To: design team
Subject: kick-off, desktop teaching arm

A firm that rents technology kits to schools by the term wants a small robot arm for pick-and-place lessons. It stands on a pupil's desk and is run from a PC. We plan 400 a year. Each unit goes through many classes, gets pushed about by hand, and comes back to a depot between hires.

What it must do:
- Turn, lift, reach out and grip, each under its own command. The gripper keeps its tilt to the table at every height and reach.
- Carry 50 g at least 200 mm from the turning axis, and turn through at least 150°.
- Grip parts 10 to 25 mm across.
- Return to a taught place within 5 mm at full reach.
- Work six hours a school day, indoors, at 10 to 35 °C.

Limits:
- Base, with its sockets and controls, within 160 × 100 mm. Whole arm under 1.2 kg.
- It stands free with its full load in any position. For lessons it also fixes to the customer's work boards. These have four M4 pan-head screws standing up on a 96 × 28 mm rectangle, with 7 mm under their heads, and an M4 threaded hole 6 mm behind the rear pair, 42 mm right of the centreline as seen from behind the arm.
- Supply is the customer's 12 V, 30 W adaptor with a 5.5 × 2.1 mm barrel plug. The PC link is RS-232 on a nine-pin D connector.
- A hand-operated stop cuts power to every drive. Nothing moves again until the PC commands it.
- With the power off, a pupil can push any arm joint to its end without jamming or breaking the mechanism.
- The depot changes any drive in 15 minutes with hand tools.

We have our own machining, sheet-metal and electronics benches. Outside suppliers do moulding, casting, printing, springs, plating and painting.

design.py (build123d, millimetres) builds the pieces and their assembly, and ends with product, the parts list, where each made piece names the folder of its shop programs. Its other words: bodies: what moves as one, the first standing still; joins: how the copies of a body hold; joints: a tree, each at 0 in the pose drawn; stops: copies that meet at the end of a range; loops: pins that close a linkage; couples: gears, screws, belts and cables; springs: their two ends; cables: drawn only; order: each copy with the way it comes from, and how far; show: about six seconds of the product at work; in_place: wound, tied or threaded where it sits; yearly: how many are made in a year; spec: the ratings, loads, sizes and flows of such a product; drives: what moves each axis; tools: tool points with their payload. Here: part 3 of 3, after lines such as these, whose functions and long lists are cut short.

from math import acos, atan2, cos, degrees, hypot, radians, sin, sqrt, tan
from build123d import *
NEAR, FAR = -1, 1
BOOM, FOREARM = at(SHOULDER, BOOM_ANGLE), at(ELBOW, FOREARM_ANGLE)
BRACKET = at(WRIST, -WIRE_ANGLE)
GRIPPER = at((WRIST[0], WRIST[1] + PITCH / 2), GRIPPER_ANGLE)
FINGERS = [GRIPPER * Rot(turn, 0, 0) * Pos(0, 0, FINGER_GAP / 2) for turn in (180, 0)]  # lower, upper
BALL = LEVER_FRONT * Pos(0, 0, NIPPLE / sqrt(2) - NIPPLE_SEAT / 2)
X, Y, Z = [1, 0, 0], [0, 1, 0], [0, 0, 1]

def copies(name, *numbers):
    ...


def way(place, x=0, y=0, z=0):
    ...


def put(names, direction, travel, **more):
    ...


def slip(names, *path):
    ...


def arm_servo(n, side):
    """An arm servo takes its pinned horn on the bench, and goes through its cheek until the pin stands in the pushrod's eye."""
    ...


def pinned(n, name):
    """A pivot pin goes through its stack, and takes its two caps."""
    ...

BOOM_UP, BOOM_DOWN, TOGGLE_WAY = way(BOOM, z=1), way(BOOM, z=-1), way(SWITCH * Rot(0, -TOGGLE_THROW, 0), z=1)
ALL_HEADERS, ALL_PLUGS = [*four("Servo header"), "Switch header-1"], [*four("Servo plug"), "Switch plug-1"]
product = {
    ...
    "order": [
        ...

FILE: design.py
        put("@forearm stay", way(FOREARM, x=-1, z=1), 20), *pinned(4, "Elbow pin-2"),
        {"group": "bracket", "steps": [{"put": ["Wrist bracket-1"]}, put("Ferrule-1", way(BRACKET, x=1), 9), put("Return spring-1", way(BRACKET, x=-1), 16)]},
        put("@bracket", way(FOREARM, x=-1), 35),
        *[{"group": f"{jaw.lower()} jaw", "steps": [{"put": [f"{jaw} jaw-1"]}, put(f"Finger-{n}", way(place, z=1), 4),
                                                    put(copies("Finger screw", 2 * n - 1, 2 * n), way(place, z=1), 12),
                                                    put(f"Finger pad-{n}", way(place, z=-1), 3)]}
          for n, (jaw, place) in enumerate(zip(("Lower", "Upper"), FINGERS), 1)],
        put("@lower jaw", way(GRIPPER, x=-1), 25), *pinned(6, "Lower wrist pin-1"),
        slip("@upper jaw", (0, 0, 4), (-25, 0, 0)), *pinned(5, "Upper wrist pin-1"),
        put("Turret post-1", X, 16), *arm_servo(1, FAR), *arm_servo(2, NEAR),
        put("Wire nipple-1", way(BALL, z=1), 30), put("Clamp screw-1", BOOM_DOWN, 5),  # the sheath is glued in, and the wire threaded from the jaws
        {"put": ["Cable tie-1"], "in_place": "tied"},
        put(ALL_PLUGS, Z, 9),
    ],
    "show": [
        {"move": {"swivel": 40, "shoulder": -45, "elbow": -20}, "seconds": 1.3},
        {"move": {"grip": 20}, "seconds": 0.5},
        {"move": {"shoulder": 15, "elbow": 25}, "seconds": 1},
        {"move": {"swivel": -60}, "seconds": 1.2},
        {"move": {"shoulder": -30, "elbow": -35}, "seconds": 1},
        {"move": {"grip": 0}, "seconds": 0.5},
        {"move": {"swivel": 0, "shoulder": 0, "elbow": 0}, "seconds": 1},
    ],
    "spec": {"grams": 950, "volts": 12, "watts": 30},
}
